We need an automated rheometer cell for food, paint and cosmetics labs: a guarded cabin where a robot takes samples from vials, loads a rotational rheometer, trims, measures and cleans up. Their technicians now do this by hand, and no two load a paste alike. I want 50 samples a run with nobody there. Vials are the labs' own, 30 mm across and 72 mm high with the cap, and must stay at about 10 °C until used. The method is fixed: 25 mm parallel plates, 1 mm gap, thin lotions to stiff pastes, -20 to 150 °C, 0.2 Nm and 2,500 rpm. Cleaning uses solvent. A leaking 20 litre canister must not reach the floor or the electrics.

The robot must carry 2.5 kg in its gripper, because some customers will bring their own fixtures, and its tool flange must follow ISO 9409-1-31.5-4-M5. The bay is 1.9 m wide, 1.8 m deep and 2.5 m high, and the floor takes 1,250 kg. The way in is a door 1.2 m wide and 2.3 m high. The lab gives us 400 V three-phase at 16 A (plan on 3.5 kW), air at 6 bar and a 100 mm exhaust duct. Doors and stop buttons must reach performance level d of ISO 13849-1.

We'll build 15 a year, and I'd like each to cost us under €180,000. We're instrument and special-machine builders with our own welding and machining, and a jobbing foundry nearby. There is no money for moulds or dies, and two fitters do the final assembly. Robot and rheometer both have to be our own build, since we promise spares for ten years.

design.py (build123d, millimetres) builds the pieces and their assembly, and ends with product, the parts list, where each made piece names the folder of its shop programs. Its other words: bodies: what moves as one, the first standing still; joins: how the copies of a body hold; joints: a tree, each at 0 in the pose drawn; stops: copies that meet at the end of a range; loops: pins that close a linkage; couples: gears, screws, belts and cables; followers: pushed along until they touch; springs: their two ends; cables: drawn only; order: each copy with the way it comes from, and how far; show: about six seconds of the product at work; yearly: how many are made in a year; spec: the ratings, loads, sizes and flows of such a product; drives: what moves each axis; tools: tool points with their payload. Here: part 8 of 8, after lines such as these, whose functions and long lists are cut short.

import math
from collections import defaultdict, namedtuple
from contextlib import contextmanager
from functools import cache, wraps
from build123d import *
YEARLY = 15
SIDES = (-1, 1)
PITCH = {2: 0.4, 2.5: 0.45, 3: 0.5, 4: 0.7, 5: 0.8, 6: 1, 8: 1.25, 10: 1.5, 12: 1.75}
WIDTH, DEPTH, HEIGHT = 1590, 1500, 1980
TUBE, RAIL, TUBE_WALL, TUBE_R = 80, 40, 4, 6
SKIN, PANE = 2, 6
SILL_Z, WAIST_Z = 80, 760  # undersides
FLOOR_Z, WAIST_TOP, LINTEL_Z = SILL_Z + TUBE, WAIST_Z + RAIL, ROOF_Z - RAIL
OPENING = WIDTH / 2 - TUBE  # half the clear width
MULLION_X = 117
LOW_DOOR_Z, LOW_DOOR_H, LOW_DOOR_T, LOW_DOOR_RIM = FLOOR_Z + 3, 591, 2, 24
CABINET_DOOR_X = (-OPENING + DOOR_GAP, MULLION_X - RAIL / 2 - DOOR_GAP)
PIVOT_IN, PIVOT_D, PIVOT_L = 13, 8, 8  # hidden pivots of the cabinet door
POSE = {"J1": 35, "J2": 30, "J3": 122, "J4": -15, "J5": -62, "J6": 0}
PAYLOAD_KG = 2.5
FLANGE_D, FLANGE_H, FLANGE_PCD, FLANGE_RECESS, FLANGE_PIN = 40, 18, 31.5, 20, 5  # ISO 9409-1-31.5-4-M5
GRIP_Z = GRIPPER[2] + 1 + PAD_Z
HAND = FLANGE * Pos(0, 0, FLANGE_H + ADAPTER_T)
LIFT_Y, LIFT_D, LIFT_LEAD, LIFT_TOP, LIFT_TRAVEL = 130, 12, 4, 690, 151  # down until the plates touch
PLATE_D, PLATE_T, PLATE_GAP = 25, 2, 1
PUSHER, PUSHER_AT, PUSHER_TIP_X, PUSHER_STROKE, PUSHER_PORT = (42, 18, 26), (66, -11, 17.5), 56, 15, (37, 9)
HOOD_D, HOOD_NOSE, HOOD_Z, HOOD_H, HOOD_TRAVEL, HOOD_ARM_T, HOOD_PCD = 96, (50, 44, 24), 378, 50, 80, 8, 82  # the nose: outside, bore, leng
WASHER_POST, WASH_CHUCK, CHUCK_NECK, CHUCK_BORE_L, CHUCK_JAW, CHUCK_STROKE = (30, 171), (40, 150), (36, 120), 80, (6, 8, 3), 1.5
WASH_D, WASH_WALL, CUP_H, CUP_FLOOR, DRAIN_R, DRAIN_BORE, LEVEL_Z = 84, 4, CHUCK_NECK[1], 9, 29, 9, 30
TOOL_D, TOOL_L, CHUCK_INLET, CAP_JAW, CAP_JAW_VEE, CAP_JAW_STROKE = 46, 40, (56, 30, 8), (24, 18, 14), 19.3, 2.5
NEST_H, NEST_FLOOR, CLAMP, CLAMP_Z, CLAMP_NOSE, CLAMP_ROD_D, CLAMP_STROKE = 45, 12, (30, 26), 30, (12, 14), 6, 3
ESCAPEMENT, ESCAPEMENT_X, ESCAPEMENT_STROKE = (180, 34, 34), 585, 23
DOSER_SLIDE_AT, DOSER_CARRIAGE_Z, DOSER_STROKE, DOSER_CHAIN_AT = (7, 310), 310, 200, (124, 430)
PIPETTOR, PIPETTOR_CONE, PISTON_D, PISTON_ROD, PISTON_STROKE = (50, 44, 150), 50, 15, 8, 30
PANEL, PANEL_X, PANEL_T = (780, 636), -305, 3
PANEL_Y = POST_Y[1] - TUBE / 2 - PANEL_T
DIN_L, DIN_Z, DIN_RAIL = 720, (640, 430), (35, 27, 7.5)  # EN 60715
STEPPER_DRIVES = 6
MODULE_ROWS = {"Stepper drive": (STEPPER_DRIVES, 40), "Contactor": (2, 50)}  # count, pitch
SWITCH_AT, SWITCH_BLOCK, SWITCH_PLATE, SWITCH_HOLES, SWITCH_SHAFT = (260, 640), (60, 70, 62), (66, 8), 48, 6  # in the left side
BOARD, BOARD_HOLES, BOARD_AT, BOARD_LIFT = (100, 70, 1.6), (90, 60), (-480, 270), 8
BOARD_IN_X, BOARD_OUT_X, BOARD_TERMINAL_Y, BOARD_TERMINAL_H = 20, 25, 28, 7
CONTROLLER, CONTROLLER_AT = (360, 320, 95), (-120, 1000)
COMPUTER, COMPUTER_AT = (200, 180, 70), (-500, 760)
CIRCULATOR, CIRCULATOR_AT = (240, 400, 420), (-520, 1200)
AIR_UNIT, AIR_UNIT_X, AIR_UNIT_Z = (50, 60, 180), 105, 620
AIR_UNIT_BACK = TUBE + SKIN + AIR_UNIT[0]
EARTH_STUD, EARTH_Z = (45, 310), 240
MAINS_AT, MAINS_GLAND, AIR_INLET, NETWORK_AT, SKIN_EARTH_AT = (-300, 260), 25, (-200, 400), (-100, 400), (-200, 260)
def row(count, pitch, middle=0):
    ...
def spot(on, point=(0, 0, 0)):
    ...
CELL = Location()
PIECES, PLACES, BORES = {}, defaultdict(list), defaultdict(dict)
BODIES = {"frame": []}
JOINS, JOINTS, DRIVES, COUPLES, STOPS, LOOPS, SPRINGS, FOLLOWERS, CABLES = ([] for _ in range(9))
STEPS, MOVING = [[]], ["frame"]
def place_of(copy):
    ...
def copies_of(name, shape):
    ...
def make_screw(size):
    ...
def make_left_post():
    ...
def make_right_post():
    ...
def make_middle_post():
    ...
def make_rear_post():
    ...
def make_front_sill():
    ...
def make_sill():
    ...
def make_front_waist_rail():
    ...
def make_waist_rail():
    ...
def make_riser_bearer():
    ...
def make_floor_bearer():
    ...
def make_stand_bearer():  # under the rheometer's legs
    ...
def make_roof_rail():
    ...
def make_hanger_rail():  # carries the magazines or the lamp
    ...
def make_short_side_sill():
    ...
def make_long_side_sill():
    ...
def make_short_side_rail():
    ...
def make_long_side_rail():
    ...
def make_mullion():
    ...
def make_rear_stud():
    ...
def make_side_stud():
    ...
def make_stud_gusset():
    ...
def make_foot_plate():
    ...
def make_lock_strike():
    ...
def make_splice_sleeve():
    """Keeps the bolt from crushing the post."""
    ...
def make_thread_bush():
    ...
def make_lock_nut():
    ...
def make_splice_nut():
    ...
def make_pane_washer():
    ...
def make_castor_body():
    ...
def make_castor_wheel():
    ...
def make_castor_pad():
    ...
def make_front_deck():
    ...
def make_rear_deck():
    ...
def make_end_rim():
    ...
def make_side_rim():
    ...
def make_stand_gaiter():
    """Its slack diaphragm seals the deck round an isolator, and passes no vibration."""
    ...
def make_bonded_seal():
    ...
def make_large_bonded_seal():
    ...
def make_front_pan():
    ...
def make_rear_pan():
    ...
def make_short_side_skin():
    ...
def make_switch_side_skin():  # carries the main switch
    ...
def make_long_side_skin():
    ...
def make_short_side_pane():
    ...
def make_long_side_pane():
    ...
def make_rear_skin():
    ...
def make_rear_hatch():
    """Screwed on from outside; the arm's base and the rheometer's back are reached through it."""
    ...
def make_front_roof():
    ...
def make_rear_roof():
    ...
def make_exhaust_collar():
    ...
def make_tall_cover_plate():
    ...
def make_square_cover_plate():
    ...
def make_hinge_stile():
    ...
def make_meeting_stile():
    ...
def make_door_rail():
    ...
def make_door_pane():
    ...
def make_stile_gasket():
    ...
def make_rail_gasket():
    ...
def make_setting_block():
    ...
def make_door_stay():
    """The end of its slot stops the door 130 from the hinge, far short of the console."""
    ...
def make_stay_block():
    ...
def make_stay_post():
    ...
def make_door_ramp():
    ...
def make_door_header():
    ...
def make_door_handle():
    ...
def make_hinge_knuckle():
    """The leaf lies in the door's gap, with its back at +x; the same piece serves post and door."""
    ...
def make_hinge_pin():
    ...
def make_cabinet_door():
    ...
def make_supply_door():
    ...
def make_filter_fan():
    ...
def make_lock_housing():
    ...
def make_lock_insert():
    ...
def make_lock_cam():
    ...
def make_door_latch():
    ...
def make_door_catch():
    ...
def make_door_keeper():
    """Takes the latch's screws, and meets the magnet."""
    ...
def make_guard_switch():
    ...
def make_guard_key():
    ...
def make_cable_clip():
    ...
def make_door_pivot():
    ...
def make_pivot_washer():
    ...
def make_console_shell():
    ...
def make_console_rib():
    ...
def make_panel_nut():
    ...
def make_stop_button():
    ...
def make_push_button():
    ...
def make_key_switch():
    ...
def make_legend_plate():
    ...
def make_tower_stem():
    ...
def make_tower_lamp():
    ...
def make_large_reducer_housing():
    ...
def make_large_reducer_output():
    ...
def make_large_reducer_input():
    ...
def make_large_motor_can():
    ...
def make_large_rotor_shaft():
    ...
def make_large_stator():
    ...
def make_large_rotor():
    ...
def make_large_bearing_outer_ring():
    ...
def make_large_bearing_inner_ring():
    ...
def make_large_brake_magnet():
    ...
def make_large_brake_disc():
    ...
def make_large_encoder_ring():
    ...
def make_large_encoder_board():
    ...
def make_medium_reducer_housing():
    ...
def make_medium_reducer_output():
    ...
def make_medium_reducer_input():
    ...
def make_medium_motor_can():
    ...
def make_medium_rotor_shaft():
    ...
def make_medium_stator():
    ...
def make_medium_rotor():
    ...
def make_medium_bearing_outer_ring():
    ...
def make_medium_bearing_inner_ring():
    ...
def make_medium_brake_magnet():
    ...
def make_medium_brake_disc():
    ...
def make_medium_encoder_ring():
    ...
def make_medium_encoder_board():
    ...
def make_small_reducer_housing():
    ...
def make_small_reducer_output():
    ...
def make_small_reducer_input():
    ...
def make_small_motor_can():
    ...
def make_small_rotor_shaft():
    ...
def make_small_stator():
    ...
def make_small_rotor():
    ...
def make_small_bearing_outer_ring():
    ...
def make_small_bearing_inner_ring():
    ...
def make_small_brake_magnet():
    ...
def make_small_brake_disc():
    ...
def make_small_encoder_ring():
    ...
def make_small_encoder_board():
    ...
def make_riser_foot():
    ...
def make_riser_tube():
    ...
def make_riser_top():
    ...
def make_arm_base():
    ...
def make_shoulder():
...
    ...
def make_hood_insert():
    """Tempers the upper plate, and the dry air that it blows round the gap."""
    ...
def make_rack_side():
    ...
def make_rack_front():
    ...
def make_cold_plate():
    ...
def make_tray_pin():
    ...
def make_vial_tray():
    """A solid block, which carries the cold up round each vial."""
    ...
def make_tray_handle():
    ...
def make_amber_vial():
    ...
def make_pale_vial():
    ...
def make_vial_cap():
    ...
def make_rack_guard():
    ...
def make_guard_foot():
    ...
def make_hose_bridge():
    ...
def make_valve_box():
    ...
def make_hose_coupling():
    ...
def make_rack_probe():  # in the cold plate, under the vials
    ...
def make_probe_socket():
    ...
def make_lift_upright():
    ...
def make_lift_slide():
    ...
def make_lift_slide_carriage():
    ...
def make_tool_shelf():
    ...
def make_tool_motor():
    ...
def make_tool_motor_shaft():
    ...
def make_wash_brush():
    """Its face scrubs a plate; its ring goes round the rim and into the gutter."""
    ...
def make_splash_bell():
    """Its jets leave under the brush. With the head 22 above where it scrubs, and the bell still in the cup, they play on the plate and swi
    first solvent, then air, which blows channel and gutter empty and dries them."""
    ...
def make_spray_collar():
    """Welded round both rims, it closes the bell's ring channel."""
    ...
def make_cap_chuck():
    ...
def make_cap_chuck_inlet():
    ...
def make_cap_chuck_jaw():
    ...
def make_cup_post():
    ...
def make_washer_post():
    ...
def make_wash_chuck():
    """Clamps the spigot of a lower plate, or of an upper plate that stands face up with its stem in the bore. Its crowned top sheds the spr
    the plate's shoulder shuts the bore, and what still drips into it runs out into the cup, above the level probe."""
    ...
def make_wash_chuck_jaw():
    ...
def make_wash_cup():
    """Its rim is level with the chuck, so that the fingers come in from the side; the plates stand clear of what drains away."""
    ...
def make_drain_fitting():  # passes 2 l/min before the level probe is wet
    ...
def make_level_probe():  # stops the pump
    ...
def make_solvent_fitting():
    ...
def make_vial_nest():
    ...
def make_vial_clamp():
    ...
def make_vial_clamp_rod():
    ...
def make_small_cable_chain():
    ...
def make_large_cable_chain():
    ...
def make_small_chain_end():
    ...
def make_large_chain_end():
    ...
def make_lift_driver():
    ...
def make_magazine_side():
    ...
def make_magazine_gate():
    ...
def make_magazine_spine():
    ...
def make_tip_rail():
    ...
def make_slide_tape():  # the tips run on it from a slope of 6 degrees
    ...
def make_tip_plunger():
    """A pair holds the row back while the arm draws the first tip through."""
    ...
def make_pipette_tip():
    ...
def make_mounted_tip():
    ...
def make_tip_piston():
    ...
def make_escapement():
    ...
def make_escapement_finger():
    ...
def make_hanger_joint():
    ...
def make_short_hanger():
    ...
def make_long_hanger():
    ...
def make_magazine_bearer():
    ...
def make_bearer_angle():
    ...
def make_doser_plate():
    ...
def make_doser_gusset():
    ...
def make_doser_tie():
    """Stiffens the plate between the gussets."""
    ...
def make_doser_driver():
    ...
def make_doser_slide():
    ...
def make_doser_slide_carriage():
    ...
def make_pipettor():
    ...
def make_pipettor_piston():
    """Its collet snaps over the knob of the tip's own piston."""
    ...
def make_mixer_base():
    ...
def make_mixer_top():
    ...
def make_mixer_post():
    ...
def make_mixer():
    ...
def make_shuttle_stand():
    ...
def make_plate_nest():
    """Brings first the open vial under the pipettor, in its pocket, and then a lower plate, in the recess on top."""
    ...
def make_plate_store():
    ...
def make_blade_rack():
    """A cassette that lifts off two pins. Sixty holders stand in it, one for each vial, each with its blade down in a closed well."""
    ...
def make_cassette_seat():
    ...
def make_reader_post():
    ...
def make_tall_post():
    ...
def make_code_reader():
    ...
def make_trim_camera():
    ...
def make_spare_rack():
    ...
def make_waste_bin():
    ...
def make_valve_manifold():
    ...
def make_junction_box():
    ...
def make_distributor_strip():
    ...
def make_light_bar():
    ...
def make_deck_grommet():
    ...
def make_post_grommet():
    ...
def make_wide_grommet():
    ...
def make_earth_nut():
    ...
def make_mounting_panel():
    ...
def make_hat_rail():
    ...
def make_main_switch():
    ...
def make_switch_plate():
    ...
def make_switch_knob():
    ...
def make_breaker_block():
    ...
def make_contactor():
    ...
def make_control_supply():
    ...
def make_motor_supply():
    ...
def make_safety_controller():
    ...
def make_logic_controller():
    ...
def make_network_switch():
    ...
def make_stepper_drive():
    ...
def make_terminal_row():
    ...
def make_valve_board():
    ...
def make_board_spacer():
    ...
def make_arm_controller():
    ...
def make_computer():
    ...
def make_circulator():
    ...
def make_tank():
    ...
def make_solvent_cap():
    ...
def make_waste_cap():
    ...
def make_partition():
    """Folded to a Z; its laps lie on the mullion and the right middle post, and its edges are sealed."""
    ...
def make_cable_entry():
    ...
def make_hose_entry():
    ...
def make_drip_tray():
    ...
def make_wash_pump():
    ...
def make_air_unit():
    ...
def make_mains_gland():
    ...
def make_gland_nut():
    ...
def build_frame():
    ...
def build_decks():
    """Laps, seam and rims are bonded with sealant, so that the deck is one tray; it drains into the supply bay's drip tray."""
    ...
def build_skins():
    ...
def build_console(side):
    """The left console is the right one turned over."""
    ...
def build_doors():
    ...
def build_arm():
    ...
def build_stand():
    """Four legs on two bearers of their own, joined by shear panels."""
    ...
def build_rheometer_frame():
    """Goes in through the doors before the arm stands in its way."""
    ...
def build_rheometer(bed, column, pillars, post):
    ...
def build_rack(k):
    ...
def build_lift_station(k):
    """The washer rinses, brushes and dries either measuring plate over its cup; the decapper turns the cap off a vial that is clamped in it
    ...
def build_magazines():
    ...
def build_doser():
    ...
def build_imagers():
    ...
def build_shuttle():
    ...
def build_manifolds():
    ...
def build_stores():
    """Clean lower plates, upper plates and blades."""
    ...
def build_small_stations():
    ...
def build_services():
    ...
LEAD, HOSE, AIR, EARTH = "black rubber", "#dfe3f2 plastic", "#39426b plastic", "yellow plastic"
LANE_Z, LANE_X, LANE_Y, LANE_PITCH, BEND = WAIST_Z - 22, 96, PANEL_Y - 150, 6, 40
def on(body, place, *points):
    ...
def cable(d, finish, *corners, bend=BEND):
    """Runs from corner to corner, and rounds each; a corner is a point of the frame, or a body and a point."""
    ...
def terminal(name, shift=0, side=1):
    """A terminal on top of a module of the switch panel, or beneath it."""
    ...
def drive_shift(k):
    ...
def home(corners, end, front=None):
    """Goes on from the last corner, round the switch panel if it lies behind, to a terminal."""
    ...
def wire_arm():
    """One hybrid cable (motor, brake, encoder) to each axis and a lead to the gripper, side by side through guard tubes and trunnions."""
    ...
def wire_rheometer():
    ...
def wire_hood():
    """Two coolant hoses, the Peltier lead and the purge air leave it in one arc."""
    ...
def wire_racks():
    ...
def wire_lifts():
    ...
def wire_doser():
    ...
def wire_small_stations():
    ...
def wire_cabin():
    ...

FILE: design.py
def wire_panel():
    floor, (x, z), high = FLOOR_Z + SKIN, MAINS_AT, WAIST_Z - 22
    (switch_y, switch_z), switch_x, gap_x = SWITCH_AT, SWITCH_BLOCK[2] / 2 - WIDTH / 2, (PANEL_X - PANEL[0] / 2 - OPENING) / 2
    cord = [(x, DEPTH + 320, 7), (x, DEPTH + 130, 7), (x, DEPTH + 130, z), (x, DEPTH - 120, z), (x, DEPTH - 120, high), (gap_x, DEPTH - 120, high), (gap_x, PANEL_Y - 60, high)]
    drip, y = DIN_Z[0] - 170, switch_y + 19  # the cord hangs in a drip loop, and enters the switch from below
    cable(14, LEAD, *cord, (gap_x, PANEL_Y - 60, drip), (switch_x, y, drip), (switch_x, y, switch_z - SWITCH_BLOCK[1] / 2), bend=50)
    for d, finish, y, end, low in ((12, LEAD, switch_y - 2, terminal("Breaker block", -24, -1), DIN_Z[0] - 100), (5, EARTH, switch_y - 20, terminal("Terminal row", -110), DIN_Z[0] - 125)):
        cable(d, finish, (switch_x, y, switch_z - SWITCH_BLOCK[1] / 2), (switch_x, y, low), (end[0], y, low), (*end[:2], low), end)
    first, second = row(*MODULE_ROWS["Contactor"])
    links = [("Breaker block", 0, "Contactor", first - 14, 10), ("Breaker block", 24, "Control supply", -15, 6), ("Control supply", -25, "Contactor", first, 5), ("Control supply", 15, "Safety controller", -14, 5),
             ("Safety controller", 0, "Contactor", first + 14, 5), ("Safety controller", 7, "Contactor", second + 14, 5), ("Safety controller", 14, "Logic controller", -60, 5), ("Logic controller", 60, "Network switch", 0, 5)]
    for n, (a, shift_a, b, shift_b, d) in enumerate(links):
        start, end, low = terminal(a, shift_a, -1), terminal(b, shift_b, -1), DIN_Z[0] - 92 - 7 * (n % 3)
        cable(d, LEAD, start, (*start[:2], low), (*end[:2], low), end, bend=30)
    start, end = terminal("Contactor", first - 14), terminal("Contactor", second + 14)  # in series
    cable(10, LEAD, start, (*start[:2], start[2] + 40), (*end[:2], start[2] + 40), end)
    for k in range(STEPPER_DRIVES):  # the 48 V rail, looped from drive to drive
        start, end = terminal("Stepper drive", drive_shift(k) + 10, -1), terminal(*(("Stepper drive", drive_shift(k + 1) + 2) if k < STEPPER_DRIVES - 1 else ("Terminal row", -100)), -1)
        cable(7, LEAD, start, (*start[:2], start[2] - 30), (*end[:2], start[2] - 30), end)
    for name, shift, at, d in (("Contactor", second - 8, -100, 10), ("Motor supply", -30, -60, 7), ("Motor supply", 30, -90, 9), ("Control supply", 0, -70, 9), ("Logic controller", 30, 60, 5)):
        start, end = terminal(name, shift, -1), terminal("Terminal row", at)
        cable(d, LEAD, start, (*start[:2], end[2] + 56), (*end[:2], end[2] + 56), end)
    start, earth = terminal("Terminal row", 110, -1), (EARTH_STUD[0], PANEL_Y, EARTH_STUD[1])
    cable(5, EARTH, start, (*start[:2], earth[2] + 40), (earth[0], start[1], earth[2]), (earth[0], PANEL_Y - 6, earth[2]))
    start = terminal("Terminal row", 90, -1)
    cable(5, EARTH, start, (*start[:2], EARTH_Z - 30), (start[0], switch_y, EARTH_Z - 30), (-OPENING, switch_y, EARTH_Z), (8 - WIDTH / 2, switch_y, EARTH_Z))
    frame, reach = (MULLION_X, TUBE + SKIN + 6, EARTH_Z), LOW_DOOR_T + 8
    start = terminal("Terminal row", 100, -1)
    cable(5, EARTH, start, (*start[:2], EARTH_Z), (MULLION_X, start[1] - 100, EARTH_Z), frame)
    stud_x = CABINET_DOOR_X[1] - reach
    cable(4, EARTH, frame, (MULLION_X, TUBE + 70, EARTH_Z - 30), (stud_x - 70, TUBE + 70, EARTH_Z - 30), *on("cabinet door", CELL, (stud_x - 50, PIVOT_IN, EARTH_Z), (stud_x, PIVOT_IN, EARTH_Z)))
    x, z = SKIN_EARTH_AT
    cable(5, EARTH, *home([(x, DEPTH - 8, z), (x, DEPTH - 100, z), (x, DEPTH - 100, LANE_Z)], terminal("Terminal row", 110)))
    x, z = NETWORK_AT  # to the laboratory
    cable(6, LEAD, *home([(x, DEPTH + 320, 3), (x, DEPTH + 100, 3), (x, DEPTH + 100, z), (x, DEPTH - 135, z), (x, DEPTH - 135, LANE_Z - 8)], terminal("Network switch", 12)))
    for k in range(STEPPER_DRIVES):  # the field bus, looped from drive to drive
        start, end = terminal("Stepper drive", drive_shift(k) + 11), terminal(*(("Stepper drive", drive_shift(k + 1) - 11) if k < STEPPER_DRIVES - 1 else ("Logic controller", -72, -1)))
        cable(3, LEAD, start, (*start[:2], start[2] + 20), (*end[:2], start[2] + 20), end)
    for name, shift, x in (("Logic controller", 0, -BOARD_IN_X), ("Terminal row", -50, BOARD_IN_X)):
        plug = (BOARD_AT[0] + x, PANEL_Y - BOARD_LIFT - BOARD[2] - BOARD_TERMINAL_H, BOARD_AT[1] + BOARD_TERMINAL_Y)
        start = terminal(name, shift, -1)
        cable(6, LEAD, start, (*start[:2], start[2] - 40), (start[0], LANE_Y + 40, start[2] - 40), (plug[0], LANE_Y + 40, plug[2]), plug)
    units = ((CONTROLLER_AT, CONTROLLER, -60, 10, "Terminal row", 0), (CONTROLLER_AT, CONTROLLER, -20, 5, "Terminal row", 20), (CONTROLLER_AT, CONTROLLER, -100, 6, "Safety controller", -16), (CONTROLLER_AT, CONTROLLER, -140, 6, "Network switch", 4),
             (COMPUTER_AT, COMPUTER, 0, 6, "Network switch", 8), (COMPUTER_AT, COMPUTER, 40, 5, "Terminal row", 40), (CIRCULATOR_AT, CIRCULATOR, -60, 8, "Breaker block", 20))
    for n, ((x, y), size, dx, d, name, shift) in enumerate(units):
        cable(d, LEAD, *home([(x + dx, y - 60, floor + size[2]), (x + dx, y - 60, LANE_Z - 6 * n)], terminal(name, shift)))
    cable(4, LEAD, *home([(AIR_UNIT_X, TUBE + 25, AIR_UNIT_Z + 0.4 * AIR_UNIT[2]), (AIR_UNIT_X, TUBE + 25, LANE_Z)], terminal("Safety controller")))
    x, z = AIR_INLET  # shop air, 6 bar
    cable(10, AIR, (x, DEPTH + 320, 5), (x, DEPTH + 110, 5), (x, DEPTH + 110, z), (x, DEPTH - 150, z), (LANE_X, DEPTH - 150, z), (LANE_X, LANE_Y, z), (LANE_X, LANE_Y, AIR_UNIT_Z - 18), (LANE_X, AIR_UNIT_BACK, AIR_UNIT_Z - 18))


build_frame()
build_stand()
build_services()
build_decks()
rheometer_frame = build_rheometer_frame()
build_arm()
build_rheometer(*rheometer_frame)
for station in range(2):
    build_lift_station(station)
for station in range(2):
    build_rack(station)
build_shuttle()
build_manifolds()
build_stores()
build_small_stations()
build_imagers()
build_doser()
build_magazines()
for hand in SIDES:
    build_console(hand)
build_doors()
build_skins()
for wiring in (wire_arm, wire_rheometer, wire_hood, wire_racks, wire_lifts, wire_doser, wire_small_stations, wire_cabin, wire_panel):
    wiring()

for name, entry in PIECES.items():  # the tapped holes of bought parts
    tapped = [bore for bore in BORES[name].values() if bore.kind == "tap"]
    if tapped and "bought" in entry:
        entry["threads"] = entry.get("threads", []) + [{"male": False, "d": b.d, "pitch": PITCH[b.d], "from": spot(b.place, (0, 0, b.top)), "to": spot(b.place, (0, 0, b.bottom))} for b in tapped]

TAUGHT = {  # J1 to J6, as the controller counts them
    "waiting": tuple(POSE.values()), "clear": (15, 10, 95, 0, 60, 5), "behind": (-70, 5, 135, 0, -15, 0),
    "over the rack": (-40.9, 61.9, 40.5, -31.1, 57.1, 61.5), "vial": (-40.9, 66.3, 44.5, -34.5, 50, 67.2),
    "over the mixer": (16.4, 43.9, 105.4, 60.3, -7.5, -50.7), "mixer": (16.4, 50.9, 104, 34.7, -11.4, -24.8),
    "over the decapper": (-114.9, 15.6, 135.5, 26.1, -6.7, -21.7), "decapper": (-114.9, 22.9, 136.3, 11.9, -14.3, -7.4),
    "over the store": (-32.3, 69.5, 135.8, -78.5, -95.4, -24.7), "store": (-32.3, 74.4, 132.6, -78.6, -95.7, -26.4),
    "before the nest": (42.4, 61.6, 97.6, 23.8, -70.8, -8.3), "nest": (39, 74.6, 75.6, 21.6, -62, -10.6),
    "before the collet": (35.8, 26.9, 133.8, -93.9, -91.4, 19.3), "collet": (52, 37.2, 131.9, -78.2, -87.8, 10.6),
    "before the coupling": (35.8, 10.7, 131.4, -93.3, -92.6, 37.9), "coupling": (52, 11.5, 130.4, -80.5, -82.6, 37.6),
    "before the washer": (-64.7, 45.7, 120.9, 0.3, -76.6, 0), "washer": (-64.8, 58.3, 102.2, 0, -70.5, 0),
    "over the blades": (-4.2, 49.3, 75.2, 0, 55.6, -94.2), "blade": (-4.2, 54, 75.8, 0, 50.2, -94.2),
}
AT_VIAL, ON_VIAL, AT_DISH, ON_DISH, AT_STEM, ON_STEM, AT_HOLDER, ON_HOLDER = -0.5, 0.1, -4, -3.2, 2, 10.5, 8.5, 10.5
TO_CAP, TO_UPPER_PLATE, TO_RINSE, TO_NEST = -140, -141, -119, -130  # the lifts' working places


def go(point, seconds, others=()):
    return {"move": {**{name: round(angle - POSE[name], 1) for name, angle in zip(POSE, TAUGHT[point])}, **dict(others)}, "seconds": seconds}


def work(seconds, moves):
    return {"move": moves, "seconds": seconds}


SHOW = [
    # The doser takes a tip; a vial from the far corner is mixed and opened
    go("clear", 0.4, {"jaw": AT_VIAL, "shuttle": -HOOD_TRAVEL}), go("over the rack", 0.6, {"front escapement": ESCAPEMENT_STROKE}), go("vial", 0.3, {"doser lift": -DOSER_STROKE}),
    work(0.1, {"jaw": ON_VIAL, "front escapement": 0}), go("over the rack", 0.3, {"doser lift": 0}), go("clear", 0.4), go("over the mixer", 0.4), go("mixer", 0.3),
    go("over the mixer", 0.3), go("clear", 0.3), go("behind", 0.4), go("over the decapper", 0.3), go("decapper", 0.3), work(0.1, {"jaw": AT_VIAL, "vial clamp": CLAMP_STROKE}),
    go("over the decapper", 0.2),
    # A clean lower plate is filled at the doser and set into the rheometer
    go("over the store", 0.5, {"jaw": AT_DISH}), go("store", 0.3, {"decapper lift": TO_CAP}), work(0.1, {"jaw": ON_DISH, "cap jaw": CAP_JAW_STROKE, "second cap jaw": CAP_JAW_STROKE}),
    go("over the store", 0.3, {"decapper": 360}), go("waiting", 0.4, {"jaw": AT_DISH, "decapper lift": 0}), go("before the nest", 0.3), go("nest", 0.3),
    go("before the nest", 0.2), work(0.2, {"shuttle": 0}), work(0.3, {"doser lift": TO_NEST}), work(0.2, {"piston": PISTON_STROKE, "blade lift": PUSHER_STROKE}),
    go("before the collet", 0.5, {"doser lift": 0}), go("collet", 0.3, {"piston": 0}), work(0.1, {"jaw": ON_DISH}), work(0.1, {"jaw": AT_DISH}), go("before the collet", 0.2), go("waiting", 0.4),
    # The sample is trimmed and measured
    work(0.6, {"head lift": PLATE_GAP - LIFT_TRAVEL}), work(0.2, {"blade lift": 0}), work(0.6, {"trim ring": 360}), work(0.2, {"blade lift": PUSHER_STROKE}), work(0.3, {"hood": -HOOD_TRAVEL}),
    {**work(0.6, {"spindle": 720}), "steady": True}, work(0.3, {"hood": 0}), work(0.5, {"head lift": 0}),
    # The upper plate is scrubbed, rinsed and dried
    go("before the coupling", 0.4, {"jaw": AT_STEM}), go("coupling", 0.3), work(0.1, {"jaw": ON_STEM}), work(0.1, {"jaw": AT_STEM}), go("before the coupling", 0.2), go("before the washer", 0.6),
    go("washer", 0.3), go("before the washer", 0.3, {"wash chuck": CHUCK_STROKE}), go("behind", 0.4, {"washer lift": TO_UPPER_PLATE}), go("clear", 0.6, {"washer": 720, "jaw": AT_HOLDER}),
    # Meanwhile the arm takes a fresh blade from the cassette
    go("over the blades", 0.4, {"washer lift": TO_RINSE}), go("blade", 0.3), work(0.1, {"jaw": ON_HOLDER}), go("over the blades", 0.3), go("clear", 0.4, {"washer lift": 0}), go("waiting", 0.4),
]

if __name__ == "__main__":
    assembly = Compound(children=[
        *copies_of("Middle post", make_middle_post()),  # Middle post
        *copies_of("Rear post", make_rear_post()),  # Rear post
        *copies_of("Long side sill", make_long_side_sill()),  # Long side sill
        *copies_of("Long side rail", make_long_side_rail()),  # Long side rail
        *copies_of("Sill", make_sill()),  # Sill
        *copies_of("Waist rail", make_waist_rail()),  # Waist rail
        *copies_of("Roof rail", make_roof_rail()),  # Roof rail
        *copies_of("Splice sleeve", make_splice_sleeve()),  # Splice sleeve
        *copies_of("Hanger rail", make_hanger_rail()),  # Hanger rail
        *copies_of("Riser bearer", make_riser_bearer()),  # Riser bearer
        *copies_of("Rear stud", make_rear_stud()),  # Rear stud
        *copies_of("Stud gusset", make_stud_gusset()),  # Stud gusset
        *copies_of("Side stud", make_side_stud()),  # Side stud
        *copies_of("Floor bearer", make_floor_bearer()),  # Floor bearer
        *copies_of("Stand bearer", make_stand_bearer()),  # Stand bearer
        *copies_of("Thread bush", make_thread_bush()),  # Thread bush
        *copies_of("Foot plate", make_foot_plate()),  # Foot plate
        *copies_of("Castor wheel", make_castor_wheel()),  # Castor wheel
        *copies_of("Castor body", make_castor_body()),  # Castor body
        *copies_of("Castor pad", make_castor_pad()),  # Castor pad
        *copies_of("Left post", make_left_post()),  # Left post
        *copies_of("Short side sill", make_short_side_sill()),  # Short side sill
        *copies_of("Short side rail", make_short_side_rail()),  # Short side rail
        *copies_of("Front sill", make_front_sill()),  # Front sill
        *copies_of("Front waist rail", make_front_waist_rail()),  # Front waist rail
        *copies_of("Right post", make_right_post()),  # Right post
        *copies_of("Mullion", make_mullion()),  # Mullion
        *copies_of("Lock strike", make_lock_strike()),  # Lock strike
        *copies_of("Stay post", make_stay_post()),  # Stay post
        *copies_of("Splice nut", make_splice_nut()),  # Splice nut
        *copies_of("Front pan", make_front_pan()),  # Front pan
        *copies_of("Rear pan", make_rear_pan()),  # Rear pan
        *copies_of("Stand leg", make_stand_leg()),  # Stand leg
        *copies_of("Stand foot", make_stand_foot()),  # Stand foot
        *copies_of("Stand cap", make_stand_cap()),  # Stand cap
        *copies_of("Stand side", make_stand_side()),  # Stand side
        *copies_of("Stand end", make_stand_end()),  # Stand end
        *copies_of("Mounting panel", make_mounting_panel()),  # Mounting panel
        *copies_of("Hat rail", make_hat_rail()),  # Hat rail
        *copies_of("Lock nut", make_lock_nut()),  # Lock nut
        *copies_of("Breaker block", make_breaker_block()),  # Breaker block
        *copies_of("Contactor", make_contactor()),  # Contactor
        *copies_of("Control supply", make_control_supply()),  # Control supply
        *copies_of("Motor supply", make_motor_supply()),  # Motor supply
        *copies_of("Safety controller", make_safety_controller()),  # Safety controller
        *copies_of("Logic controller", make_logic_controller()),  # Logic controller
        *copies_of("Network switch", make_network_switch()),  # Network switch
        *copies_of("Stepper drive", make_stepper_drive()),  # Stepper drive
        *copies_of("Terminal row", make_terminal_row()),  # Terminal row
        *copies_of("Earth nut", make_earth_nut()),  # Earth nut
        *copies_of("Board spacer", make_board_spacer()),  # Board spacer
        *copies_of("Valve board", make_valve_board()),  # Valve board
        *copies_of("Arm controller", make_arm_controller()),  # Arm controller
        *copies_of("Computer", make_computer()),  # Computer
        *copies_of("Circulator", make_circulator()),  # Circulator
        *copies_of("Partition", make_partition()),  # Partition
        *copies_of("Wash pump", make_wash_pump()),  # Wash pump
        *copies_of("Cable entry", make_cable_entry()),  # Cable entry
        *copies_of("Hose entry", make_hose_entry()),  # Hose entry
        *copies_of("Drip tray", make_drip_tray()),  # Drip tray
        *copies_of("Tank", make_tank()),  # Tank
        *copies_of("Solvent cap", make_solvent_cap()),  # Solvent cap
        *copies_of("Waste cap", make_waste_cap()),  # Waste cap
        *copies_of("Air unit", make_air_unit()),  # Air unit
        *copies_of("Rear deck", make_rear_deck()),  # Rear deck
        *copies_of("End rim", make_end_rim()),  # End rim
        *copies_of("Front deck", make_front_deck()),  # Front deck
        *copies_of("Side rim", make_side_rim()),  # Side rim
        *copies_of("Drain fitting", make_drain_fitting()),  # Drain fitting
        *copies_of("Deck grommet", make_deck_grommet()),  # Deck grommet
        *copies_of("Isolator", make_isolator()),  # Isolator
        *copies_of("Stand gaiter", make_stand_gaiter()),  # Stand gaiter
        *copies_of("Slab", make_slab()),  # Slab
        *copies_of("Rheometer foot", make_rheometer_foot()),  # Rheometer foot
        *copies_of("Rheometer bed", make_rheometer_bed()),  # Rheometer bed
        *copies_of("Rheometer column", make_rheometer_column()),  # Rheometer column
        *copies_of("Table pillar", make_table_pillar()),  # Table pillar
        *copies_of("Hood post", make_hood_post()),  # Hood post
        *copies_of("Riser foot", make_riser_foot()),  # Riser foot
        *copies_of("Riser tube", make_riser_tube()),  # Riser tube
        *copies_of("Riser top", make_riser_top()),  # Riser top
        *copies_of("Arm socket", make_arm_socket()),  # Arm socket
        *copies_of("Arm plug", make_arm_plug()),  # Arm plug
        *copies_of("Arm base", make_arm_base()),  # Arm base
        *copies_of("Turret seal", make_turret_seal()),  # Turret seal
        *copies_of("Large reducer housing", make_large_reducer_housing()),  # Large reducer housing
        *copies_of("Large reducer output", make_large_reducer_output()),  # Large reducer output
        *copies_of("Large reducer input", make_large_reducer_input()),  # Large reducer input
        *copies_of("Large rotor shaft", make_large_rotor_shaft()),  # Large rotor shaft
        *copies_of("Large rotor", make_large_rotor()),  # Large rotor
        *copies_of("Large motor can", make_large_motor_can()),  # Large motor can
        *copies_of("Large bearing outer ring", make_large_bearing_outer_ring()),  # Large bearing outer ring
        *copies_of("Large bearing inner ring", make_large_bearing_inner_ring()),  # Large bearing inner ring
        *copies_of("Large stator", make_large_stator()),  # Large stator
        *copies_of("Large brake magnet", make_large_brake_magnet()),  # Large brake magnet
        *copies_of("Large brake disc", make_large_brake_disc()),  # Large brake disc
        *copies_of("Large encoder board", make_large_encoder_board()),  # Large encoder board
        *copies_of("Large encoder ring", make_large_encoder_ring()),  # Large encoder ring
        *copies_of("Turret hub", make_turret_hub()),  # Turret hub
        *copies_of("Large guard tube", make_large_guard_tube()),  # Large guard tube
        *copies_of("Shoulder", make_shoulder()),  # Shoulder
        *copies_of("Shoulder seal", make_shoulder_seal()),  # Shoulder seal
        *copies_of("Upper arm", make_upper_arm()),  # Upper arm
        *copies_of("Shoulder hub", make_shoulder_hub()),  # Shoulder hub
        *copies_of("Trunnion", make_trunnion()),  # Trunnion
        *copies_of("Elbow", make_elbow()),  # Elbow
        *copies_of("Medium reducer housing", make_medium_reducer_housing()),  # Medium reducer housing
        *copies_of("Medium reducer output", make_medium_reducer_output()),  # Medium reducer output
        *copies_of("Medium reducer input", make_medium_reducer_input()),  # Medium reducer input
        *copies_of("Medium rotor shaft", make_medium_rotor_shaft()),  # Medium rotor shaft
        *copies_of("Medium rotor", make_medium_rotor()),  # Medium rotor
        *copies_of("Medium motor can", make_medium_motor_can()),  # Medium motor can
        *copies_of("Medium bearing outer ring", make_medium_bearing_outer_ring()),  # Medium bearing outer ring
        *copies_of("Medium bearing inner ring", make_medium_bearing_inner_ring()),  # Medium bearing inner ring
        *copies_of("Medium stator", make_medium_stator()),  # Medium stator
        *copies_of("Medium brake magnet", make_medium_brake_magnet()),  # Medium brake magnet
        *copies_of("Medium brake disc", make_medium_brake_disc()),  # Medium brake disc
        *copies_of("Medium encoder board", make_medium_encoder_board()),  # Medium encoder board
        *copies_of("Medium encoder ring", make_medium_encoder_ring()),  # Medium encoder ring
        *copies_of("Elbow seal", make_elbow_seal()),  # Elbow seal
        *copies_of("Elbow hub", make_elbow_hub()),  # Elbow hub
        *copies_of("Upper arm cover", make_upper_arm_cover()),  # Upper arm cover
        *copies_of("Small reducer housing", make_small_reducer_housing()),  # Small reducer housing
        *copies_of("Small reducer output", make_small_reducer_output()),  # Small reducer output
        *copies_of("Small reducer input", make_small_reducer_input()),  # Small reducer input
        *copies_of("Small rotor shaft", make_small_rotor_shaft()),  # Small rotor shaft
        *copies_of("Small rotor", make_small_rotor()),  # Small rotor
        *copies_of("Small motor can", make_small_motor_can()),  # Small motor can
        *copies_of("Small bearing outer ring", make_small_bearing_outer_ring()),  # Small bearing outer ring
        *copies_of("Small bearing inner ring", make_small_bearing_inner_ring()),  # Small bearing inner ring
        *copies_of("Small stator", make_small_stator()),  # Small stator
        *copies_of("Small brake magnet", make_small_brake_magnet()),  # Small brake magnet
        *copies_of("Small brake disc", make_small_brake_disc()),  # Small brake disc
        *copies_of("Small encoder board", make_small_encoder_board()),  # Small encoder board
        *copies_of("Small encoder ring", make_small_encoder_ring()),  # Small encoder ring
        *copies_of("Forearm seal", make_forearm_seal()),  # Forearm seal
        *copies_of("Forearm hub", make_forearm_hub()),  # Forearm hub
        *copies_of("Small guard tube", make_small_guard_tube()),  # Small guard tube
        *copies_of("Forearm", make_forearm()),  # Forearm
        *copies_of("Forearm plug", make_forearm_plug()),  # Forearm plug
        *copies_of("Forearm outlet", make_forearm_outlet()),  # Forearm outlet
        *copies_of("Wrist", make_wrist()),  # Wrist
        *copies_of("Wrist bearing outer ring", make_wrist_bearing_outer_ring()),  # Wrist bearing outer ring
        *copies_of("Wrist bearing inner ring", make_wrist_bearing_inner_ring()),  # Wrist bearing inner ring
        *copies_of("Wrist trunnion", make_wrist_trunnion()),  # Wrist trunnion
        *copies_of("Wrist servo", make_wrist_servo()),  # Wrist servo
        *copies_of("Wrist servo shaft", make_wrist_servo_shaft()),  # Wrist servo shaft
        *copies_of("Servo plate", make_servo_plate()),  # Servo plate
        *copies_of("Servo pulley", make_servo_pulley()),  # Servo pulley
        *copies_of("Wrist pulley", make_wrist_pulley()),  # Wrist pulley
        *copies_of("Wrist belt", make_wrist_belt()),  # Wrist belt
        *copies_of("Wrist cap", make_wrist_cap()),  # Wrist cap
        *copies_of("Tool flange", make_tool_flange()),  # Tool flange
        *copies_of("Flange pin", make_flange_pin()),  # Flange pin
        *copies_of("Gripper adapter", make_gripper_adapter()),  # Gripper adapter
        *copies_of("Gripper case", make_gripper_case()),  # Gripper case
        *copies_of("Gripper jaw", make_gripper_jaw()),  # Gripper jaw
        *copies_of("Gripper pinion", make_gripper_pinion()),  # Gripper pinion
        *copies_of("Gripper finger", make_gripper_finger()),  # Gripper finger
        *copies_of("Finger pad", make_finger_pad()),  # Finger pad
        *copies_of("Forearm cover", make_forearm_cover()),  # Forearm cover
        *copies_of("Rheometer electronics", make_rheometer_electronics()),  # Rheometer electronics
        *copies_of("Base cover", make_base_cover()),  # Base cover
        *copies_of("Rear cover", make_rear_cover()),  # Rear cover
        *copies_of("Screen", make_screen()),  # Screen
        *copies_of("Wing cover", make_wing_cover()),  # Wing cover
        *copies_of("Table shim", make_table_shim()),  # Table shim
        *copies_of("Trim table", make_trim_table()),  # Trim table
        *copies_of("Peltier plate", make_peltier_plate()),  # Peltier plate
        *copies_of("Trim motor", make_trim_motor()),  # Trim motor
        *copies_of("Trim motor shaft", make_trim_motor_shaft()),  # Trim motor shaft
        *copies_of("Table washer", make_table_washer()),  # Table washer
        *copies_of("Trim ring", make_trim_ring()),  # Trim ring
        *copies_of("Trim pinion", make_trim_pinion()),  # Trim pinion
        *copies_of("Trim roller", make_trim_roller()),  # Trim roller
        *copies_of("Roller screw", make_roller_screw()),  # Roller screw
        *copies_of("Trim sensor", make_trim_sensor()),  # Trim sensor
        *copies_of("Lower plate", make_lower_plate()),  # Lower plate
        *copies_of("Blade stop", make_blade_stop()),  # Blade stop
        *copies_of("Blade block", make_blade_block()),  # Blade block
        *copies_of("Diamond pin", make_diamond_pin()),  # Diamond pin
        *copies_of("Holder pin", make_holder_pin()),  # Holder pin
        *copies_of("Holder magnet", make_holder_magnet()),  # Holder magnet
        *copies_of("Blade pivot", make_blade_pivot()),  # Blade pivot
        *copies_of("Blade spring", make_blade_spring()),  # Blade spring
        *copies_of("Spring abutment", make_spring_abutment()),  # Spring abutment
        *copies_of("Blade holder", make_blade_holder()),  # Blade holder
        *copies_of("Trim blade", make_trim_blade()),  # Trim blade
        *copies_of("Blade cylinder", make_blade_cylinder()),  # Blade cylinder
        *copies_of("Blade cylinder rod", make_blade_cylinder_rod()),  # Blade cylinder rod
        *copies_of("Air slide", make_air_slide()),  # Air slide
        *copies_of("Air slide carriage", make_air_slide_carriage()),  # Air slide carriage
        *copies_of("Hood", make_hood()),  # Hood
        *copies_of("Hood insert", make_hood_insert()),  # Hood insert
        *copies_of("Hood arm", make_hood_arm()),  # Hood arm
        *copies_of("Lift motor", make_lift_motor()),  # Lift motor
        *copies_of("Lift screw", make_lift_screw()),  # Lift screw
        *copies_of("Lift nut", make_lift_nut()),  # Lift nut
        *copies_of("Lift shelf", make_lift_shelf()),  # Lift shelf
        *copies_of("Guide rail", make_guide_rail()),  # Guide rail
        *copies_of("Guide carriage", make_guide_carriage()),  # Guide carriage
        *copies_of("Head saddle", make_head_saddle()),  # Head saddle
        *copies_of("Head plate", make_head_plate()),  # Head plate
        *copies_of("Spindle housing", make_spindle_housing()),  # Spindle housing
        *copies_of("Air bearing", make_air_bearing()),  # Air bearing
        *copies_of("Spindle", make_spindle()),  # Spindle
        *copies_of("Bearing spacer", make_bearing_spacer()),  # Bearing spacer
        *copies_of("Spindle rotor", make_spindle_rotor()),  # Spindle rotor
        *copies_of("Spindle stator", make_spindle_stator()),  # Spindle stator
        *copies_of("Spindle encoder case", make_spindle_encoder_case()),  # Spindle encoder case
        *copies_of("Spindle encoder disc", make_spindle_encoder_disc()),  # Spindle encoder disc
        *copies_of("Force probe", make_force_probe()),  # Force probe
        *copies_of("Quick coupling", make_quick_coupling()),  # Quick coupling
        *copies_of("Upper plate", make_upper_plate()),  # Upper plate
        *copies_of("Air fitting", make_air_fitting()),  # Air fitting
        *copies_of("Head cover", make_head_cover()),  # Head cover
        *copies_of("Column cover", make_column_cover()),  # Column cover
        *copies_of("Beacon", make_beacon()),  # Beacon
        *copies_of("Beacon nut", make_beacon_nut()),  # Beacon nut
        *copies_of("Lift upright", make_lift_upright()),  # Lift upright
        *copies_of("Large bonded seal", make_large_bonded_seal()),  # Large bonded seal
        *copies_of("Lift slide", make_lift_slide()),  # Lift slide
        *copies_of("Lift slide carriage", make_lift_slide_carriage()),  # Lift slide carriage
        *copies_of("Small cable chain", make_small_cable_chain()),  # Small cable chain
        *copies_of("Washer post", make_washer_post()),  # Washer post
        *copies_of("Wash chuck", make_wash_chuck()),  # Wash chuck
        *copies_of("Wash chuck jaw", make_wash_chuck_jaw()),  # Wash chuck jaw
        *copies_of("Wash cup", make_wash_cup()),  # Wash cup
        *copies_of("Level probe", make_level_probe()),  # Level probe
        *copies_of("Tool shelf", make_tool_shelf()),  # Tool shelf
        *copies_of("Tool motor", make_tool_motor()),  # Tool motor
        *copies_of("Tool motor shaft", make_tool_motor_shaft()),  # Tool motor shaft
        *copies_of("Wash brush", make_wash_brush()),  # Wash brush
        *copies_of("Splash bell", make_splash_bell()),  # Splash bell
        *copies_of("Spray collar", make_spray_collar()),  # Spray collar
        *copies_of("Solvent fitting", make_solvent_fitting()),  # Solvent fitting
        *copies_of("Lift driver", make_lift_driver()),  # Lift driver
        *copies_of("Small chain end", make_small_chain_end()),  # Small chain end
        *copies_of("Cup post", make_cup_post()),  # Cup post
        *copies_of("Vial nest", make_vial_nest()),  # Vial nest
        *copies_of("Vial clamp", make_vial_clamp()),  # Vial clamp
        *copies_of("Vial clamp rod", make_vial_clamp_rod()),  # Vial clamp rod
        *copies_of("Cap chuck", make_cap_chuck()),  # Cap chuck
        *copies_of("Cap chuck inlet", make_cap_chuck_inlet()),  # Cap chuck inlet
        *copies_of("Cap chuck jaw", make_cap_chuck_jaw()),  # Cap chuck jaw
        *copies_of("Hose bridge", make_hose_bridge()),  # Hose bridge
        *copies_of("Bonded seal", make_bonded_seal()),  # Bonded seal
        *copies_of("Rack side", make_rack_side()),  # Rack side
        *copies_of("Rack front", make_rack_front()),  # Rack front
        *copies_of("Valve box", make_valve_box()),  # Valve box
        *copies_of("Hose coupling", make_hose_coupling()),  # Hose coupling
        *copies_of("Probe socket", make_probe_socket()),  # Probe socket
        *copies_of("Cold plate", make_cold_plate()),  # Cold plate
        *copies_of("Rack probe", make_rack_probe()),  # Rack probe
        *copies_of("Tray pin", make_tray_pin()),  # Tray pin
        *copies_of("Rack guard", make_rack_guard()),  # Rack guard
        *copies_of("Vial tray", make_vial_tray()),  # Vial tray
        *copies_of("Tray handle", make_tray_handle()),  # Tray handle
        *copies_of("Amber vial", make_amber_vial()),  # Amber vial
        *copies_of("Vial cap", make_vial_cap()),  # Vial cap
        *copies_of("Pale vial", make_pale_vial()),  # Pale vial
        *copies_of("Shuttle stand", make_shuttle_stand()),  # Shuttle stand
        *copies_of("Plate nest", make_plate_nest()),  # Plate nest
        *copies_of("Waste bin", make_waste_bin()),  # Waste bin
        *copies_of("Valve manifold", make_valve_manifold()),  # Valve manifold
        *copies_of("Plate store", make_plate_store()),  # Plate store
        *copies_of("Reader post", make_reader_post()),  # Reader post
        *copies_of("Spare rack", make_spare_rack()),  # Spare rack
        *copies_of("Cassette seat", make_cassette_seat()),  # Cassette seat
        *copies_of("Blade rack", make_blade_rack()),  # Blade rack
        *copies_of("Guard foot", make_guard_foot()),  # Guard foot
        *copies_of("Mixer base", make_mixer_base()),  # Mixer base
        *copies_of("Mixer", make_mixer()),  # Mixer
        *copies_of("Mixer post", make_mixer_post()),  # Mixer post
        *copies_of("Mixer top", make_mixer_top()),  # Mixer top
        *copies_of("Light bar", make_light_bar()),  # Light bar
        *copies_of("Code reader", make_code_reader()),  # Code reader
        *copies_of("Tall post", make_tall_post()),  # Tall post
        *copies_of("Trim camera", make_trim_camera()),  # Trim camera
        *copies_of("Doser plate", make_doser_plate()),  # Doser plate
        *copies_of("Doser gusset", make_doser_gusset()),  # Doser gusset
        *copies_of("Doser tie", make_doser_tie()),  # Doser tie
        *copies_of("Doser slide", make_doser_slide()),  # Doser slide
        *copies_of("Doser slide carriage", make_doser_slide_carriage()),  # Doser slide carriage
        *copies_of("Large cable chain", make_large_cable_chain()),  # Large cable chain
        *copies_of("Pipettor", make_pipettor()),  # Pipettor
        *copies_of("Pipettor piston", make_pipettor_piston()),  # Pipettor piston
        *copies_of("Doser driver", make_doser_driver()),  # Doser driver
        *copies_of("Large chain end", make_large_chain_end()),  # Large chain end
        *copies_of("Mounted tip", make_mounted_tip()),  # Mounted tip
        *copies_of("Tip piston", make_tip_piston()),  # Tip piston
        *copies_of("Short hanger", make_short_hanger()),  # Short hanger
        *copies_of("Hanger joint", make_hanger_joint()),  # Hanger joint
        *copies_of("Magazine bearer", make_magazine_bearer()),  # Magazine bearer
        *copies_of("Bearer angle", make_bearer_angle()),  # Bearer angle
        *copies_of("Long hanger", make_long_hanger()),  # Long hanger
        *copies_of("Magazine spine", make_magazine_spine()),  # Magazine spine
        *copies_of("Magazine side", make_magazine_side()),  # Magazine side
        *copies_of("Magazine gate", make_magazine_gate()),  # Magazine gate
        *copies_of("Tip rail", make_tip_rail()),  # Tip rail
        *copies_of("Slide tape", make_slide_tape()),  # Slide tape
        *copies_of("Tip plunger", make_tip_plunger()),  # Tip plunger
        *copies_of("Escapement", make_escapement()),  # Escapement
        *copies_of("Escapement finger", make_escapement_finger()),  # Escapement finger
        *copies_of("Pipette tip", make_pipette_tip()),  # Pipette tip
        *copies_of("Post grommet", make_post_grommet()),  # Post grommet
        *copies_of("Wide grommet", make_wide_grommet()),  # Wide grommet
        *copies_of("Console rib", make_console_rib()),  # Console rib
        *copies_of("Console shell", make_console_shell()),  # Console shell
        *copies_of("Stop button", make_stop_button()),  # Stop button
        *copies_of("Push button", make_push_button()),  # Push button
        *copies_of("Key switch", make_key_switch()),  # Key switch
        *copies_of("Panel nut", make_panel_nut()),  # Panel nut
        *copies_of("Legend plate", make_legend_plate()),  # Legend plate
        *copies_of("Guard switch", make_guard_switch()),  # Guard switch
        *copies_of("Door ramp", make_door_ramp()),  # Door ramp
        *copies_of("Hinge knuckle", make_hinge_knuckle()),  # Hinge knuckle
        *copies_of("Hinge stile", make_hinge_stile()),  # Hinge stile
        *copies_of("Stile gasket", make_stile_gasket()),  # Stile gasket
        *copies_of("Door rail", make_door_rail()),  # Door rail
        *copies_of("Rail gasket", make_rail_gasket()),  # Rail gasket
        *copies_of("Setting block", make_setting_block()),  # Setting block
        *copies_of("Door pane", make_door_pane()),  # Door pane
        *copies_of("Meeting stile", make_meeting_stile()),  # Meeting stile

        *copies_of("Stay block", make_stay_block()),  # Stay block
        *copies_of("Door header", make_door_header()),  # Door header
        *copies_of("Door handle", make_door_handle()),  # Door handle
        *copies_of("Guard key", make_guard_key()),  # Guard key
        *copies_of("Hinge pin", make_hinge_pin()),  # Hinge pin
        *copies_of("Door stay", make_door_stay()),  # Door stay
        *copies_of("Pivot washer", make_pivot_washer()),  # Pivot washer
        *copies_of("Door pivot", make_door_pivot()),  # Door pivot
        *copies_of("Door catch", make_door_catch()),  # Door catch
        *copies_of("Supply door", make_supply_door()),  # Supply door
        *copies_of("Door latch", make_door_latch()),  # Door latch
        *copies_of("Door keeper", make_door_keeper()),  # Door keeper
        *copies_of("Cabinet door", make_cabinet_door()),  # Cabinet door
        *copies_of("Cable clip", make_cable_clip()),  # Cable clip
        *copies_of("Filter fan", make_filter_fan()),  # Filter fan
        *copies_of("Lock housing", make_lock_housing()),  # Lock housing
        *copies_of("Lock insert", make_lock_insert()),  # Lock insert
        *copies_of("Lock cam", make_lock_cam()),  # Lock cam
        *copies_of("Switch side skin", make_switch_side_skin()),  # Switch side skin
        *copies_of("Main switch", make_main_switch()),  # Main switch
        *copies_of("Switch plate", make_switch_plate()),  # Switch plate
        *copies_of("Switch knob", make_switch_knob()),  # Switch knob
        *copies_of("Short side pane", make_short_side_pane()),  # Short side pane
        *copies_of("Pane washer", make_pane_washer()),  # Pane washer
        *copies_of("Long side skin", make_long_side_skin()),  # Long side skin
        *copies_of("Long side pane", make_long_side_pane()),  # Long side pane
        *copies_of("Short side skin", make_short_side_skin()),  # Short side skin
        *copies_of("Rear skin", make_rear_skin()),  # Rear skin
        *copies_of("Junction box", make_junction_box()),  # Junction box
        *copies_of("Distributor strip", make_distributor_strip()),  # Distributor strip
        *copies_of("Mains gland", make_mains_gland()),  # Mains gland
        *copies_of("Gland nut", make_gland_nut()),  # Gland nut
        *copies_of("Rear hatch", make_rear_hatch()),  # Rear hatch
        *copies_of("Front roof", make_front_roof()),  # Front roof
        *copies_of("Tower stem", make_tower_stem()),  # Tower stem
        *copies_of("Tower lamp", make_tower_lamp()),  # Tower lamp
        *copies_of("Rear roof", make_rear_roof()),  # Rear roof
        *copies_of("Exhaust collar", make_exhaust_collar()),  # Exhaust collar
        *copies_of("Tall cover plate", make_tall_cover_plate()),  # Tall cover plate
        *copies_of("Square cover plate", make_square_cover_plate()),  # Square cover plate
        *copies_of("Button screw M4x10", make_screw("Button M4x10")),  # Button screw M4x10
        *copies_of("Button screw M4x12", make_screw("Button M4x12")),  # Button screw M4x12
        *copies_of("Button screw M5x12", make_screw("Button M5x12")),  # Button screw M5x12
        *copies_of("Button screw M5x25", make_screw("Button M5x25")),  # Button screw M5x25
        *copies_of("Button screw M6x12", make_screw("Button M6x12")),  # Button screw M6x12
        *copies_of("Cap screw M10x180", make_screw("Cap M10x180")),  # Cap screw M10x180
        *copies_of("Cap screw M10x30", make_screw("Cap M10x30")),  # Cap screw M10x30
        *copies_of("Cap screw M2x4", make_screw("Cap M2x4")),  # Cap screw M2x4
        *copies_of("Cap screw M2x8", make_screw("Cap M2x8")),  # Cap screw M2x8
        *copies_of("Cap screw M3x12", make_screw("Cap M3x12")),  # Cap screw M3x12
        *copies_of("Cap screw M3x16", make_screw("Cap M3x16")),  # Cap screw M3x16
        *copies_of("Cap screw M3x20", make_screw("Cap M3x20")),  # Cap screw M3x20
        *copies_of("Cap screw M3x45", make_screw("Cap M3x45")),  # Cap screw M3x45
        *copies_of("Cap screw M3x50", make_screw("Cap M3x50")),  # Cap screw M3x50
        *copies_of("Cap screw M3x8", make_screw("Cap M3x8")),  # Cap screw M3x8
        *copies_of("Cap screw M4x12", make_screw("Cap M4x12")),  # Cap screw M4x12
        *copies_of("Cap screw M4x16", make_screw("Cap M4x16")),  # Cap screw M4x16
        *copies_of("Cap screw M4x20", make_screw("Cap M4x20")),  # Cap screw M4x20
        *copies_of("Cap screw M4x50", make_screw("Cap M4x50")),  # Cap screw M4x50
        *copies_of("Cap screw M4x60", make_screw("Cap M4x60")),  # Cap screw M4x60
        *copies_of("Cap screw M5x14", make_screw("Cap M5x14")),  # Cap screw M5x14
        *copies_of("Cap screw M5x20", make_screw("Cap M5x20")),  # Cap screw M5x20
        *copies_of("Cap screw M5x25", make_screw("Cap M5x25")),  # Cap screw M5x25
        *copies_of("Cap screw M5x40", make_screw("Cap M5x40")),  # Cap screw M5x40
        *copies_of("Cap screw M5x55", make_screw("Cap M5x55")),  # Cap screw M5x55
        *copies_of("Cap screw M6x25", make_screw("Cap M6x25")),  # Cap screw M6x25
        *copies_of("Cap screw M6x35", make_screw("Cap M6x35")),  # Cap screw M6x35
        *copies_of("Cap screw M6x50", make_screw("Cap M6x50")),  # Cap screw M6x50
        *copies_of("Cap screw M8x35", make_screw("Cap M8x35")),  # Cap screw M8x35
        *copies_of("Cap screw M8x55", make_screw("Cap M8x55")),  # Cap screw M8x55
        *copies_of("Set screw M3x3", make_screw("Set M3x3")),  # Set screw M3x3
        *copies_of("Set screw M4x16", make_screw("Set M4x16")),  # Set screw M4x16
        *copies_of("Set screw M4x6", make_screw("Set M4x6")),  # Set screw M4x6
        *copies_of("Sunk screw M4x12", make_screw("Sunk M4x12")),  # Sunk screw M4x12
        *copies_of("Sunk screw M6x30", make_screw("Sunk M6x30")),  # Sunk screw M6x30
        *copies_of("Sunk screw M6x60", make_screw("Sunk M6x60")),  # Sunk screw M6x60
    ])

product = {
    "name": "Automated rheometer cell",
    "yearly": YEARLY,

    "pieces": PIECES,
    "bodies": BODIES,
    "joins": JOINS,
    "joints": JOINTS,
    "drives": DRIVES,
    "couples": COUPLES,
    "stops": STOPS,
    "loops": LOOPS,
    "springs": SPRINGS,
    "followers": FOLLOWERS,
    # 400 V 16 A: gland, main switch (lockable handle on the left side), breaker with RCD; from there the 24 V supply and the
    #   circulator, and behind two safety contactors in series the 48 V supply and the arm controller. Earth: from the terminal row
    #   to studs on the mounting panel, the frame, the cabinet door, the switch's skin and the rear skin. The terminal row fuses
    #   every branch to suit its lead.
    # Arm controller, 325 V link, 8 A peak an axis: two trunks (motors and brakes; encoders and gripper), socket in the riser, then
    #   one hybrid cable to each of J1 to J6 (motor, brake output 24 V 0.5 A, multi-turn absolute encoder) and one to the gripper
    #   (24 V 1 A). Its logic, encoders and gripper stay on the 24 V supply through a stop.
    # 48 V 20 A, motor supply: six drives of 4 A with brake outputs (washer lift and brush, decapper lift and chuck, doser lift,
    #   pipettor) and the rheometer's control unit, 8 A (spindle and encoder, force probe with Pt100, head lift, trimmer and its
    #   sensor, the Peltier elements of plate and hood, screen, beacon).
    # 24 V 20 A, control supply, loaded with 14 A at most: the arm's six brakes (72 W), logic and gripper, safety and logic controllers,
    #   contactor coils, dump valve, lit buttons, guard lock, switch, computer, both fans, tower, lamp and flow switch (by the
    #   junction box), level switches, the wash cup's level probe, rack valves and probes, reader and camera (by the switch). Through the
    #   fourth poles of both contactors it feeds the outputs for mixer, pump and the three manifolds (the front two by the valve board).
    # Data: the switch joins computer, logic controller, arm controller, rheometer, reader, camera and the laboratory; a field bus
    #   runs from the logic controller through the six drives.
    # Air, 6 bar: service unit, then the air bearings and the three manifolds (escapements, vial clamp; hood, shuttle, blade lift,
    #   the lower plate's collet; wash chuck, drying air, cap chuck, the hood's purge).
    # Coolant: circulator, valve block and cold plate of each rack, the Peltier plate and the hood. Solvent: tank, pump, the bell's jets,
    #   wash cup, drain, waste tank; the level probe stops the pump. The deck drains into the drip tray.
    # Exhaust: the collar's flow switch is closed while the laboratory's duct draws; when it opens, the logic controller stops the pump,
    #   the drying air and the heating of plate and hood.
    # Stop circuit: both stop buttons and the guard switch go to the safety controller on two channels; it drops both contactors,
    #   takes the arm's torque off and vents the station air. The air bearing's branch stays on.
    "cables": CABLES,
    "tools": [{"on": "Gripper case-1", "at": spot(HAND, (0, 0, GRIP_Z)), "payload_kg": PAYLOAD_KG}],
    "order": STEPS[0],
    "show": SHOW,
    "spec": {"size": [1650, 1580, 2300], "grams": 1000000, "volts": 400, "watts": 3500, "mates": [["Tool flange-1", f"PCD {FLANGE_PCD}"]],
             "flows": [{"of": "solvent", "bar": 0, "in": spot(place_of("Wash cup-1"), (DRAIN_R, 0, LEVEL_Z)), "out": spot(place_of("Drain fitting-2"), (0, 0, 8)), "bore": 8},
                       {"of": "solvent", "bar": 0, "in": spot(place_of("Wash chuck-1"), (0, 0, WASH_CHUCK[1] - CHUCK_BORE_L / 2)), "out": spot(place_of("Drain fitting-2"), (0, 0, 8)), "bore": 6}]},
}
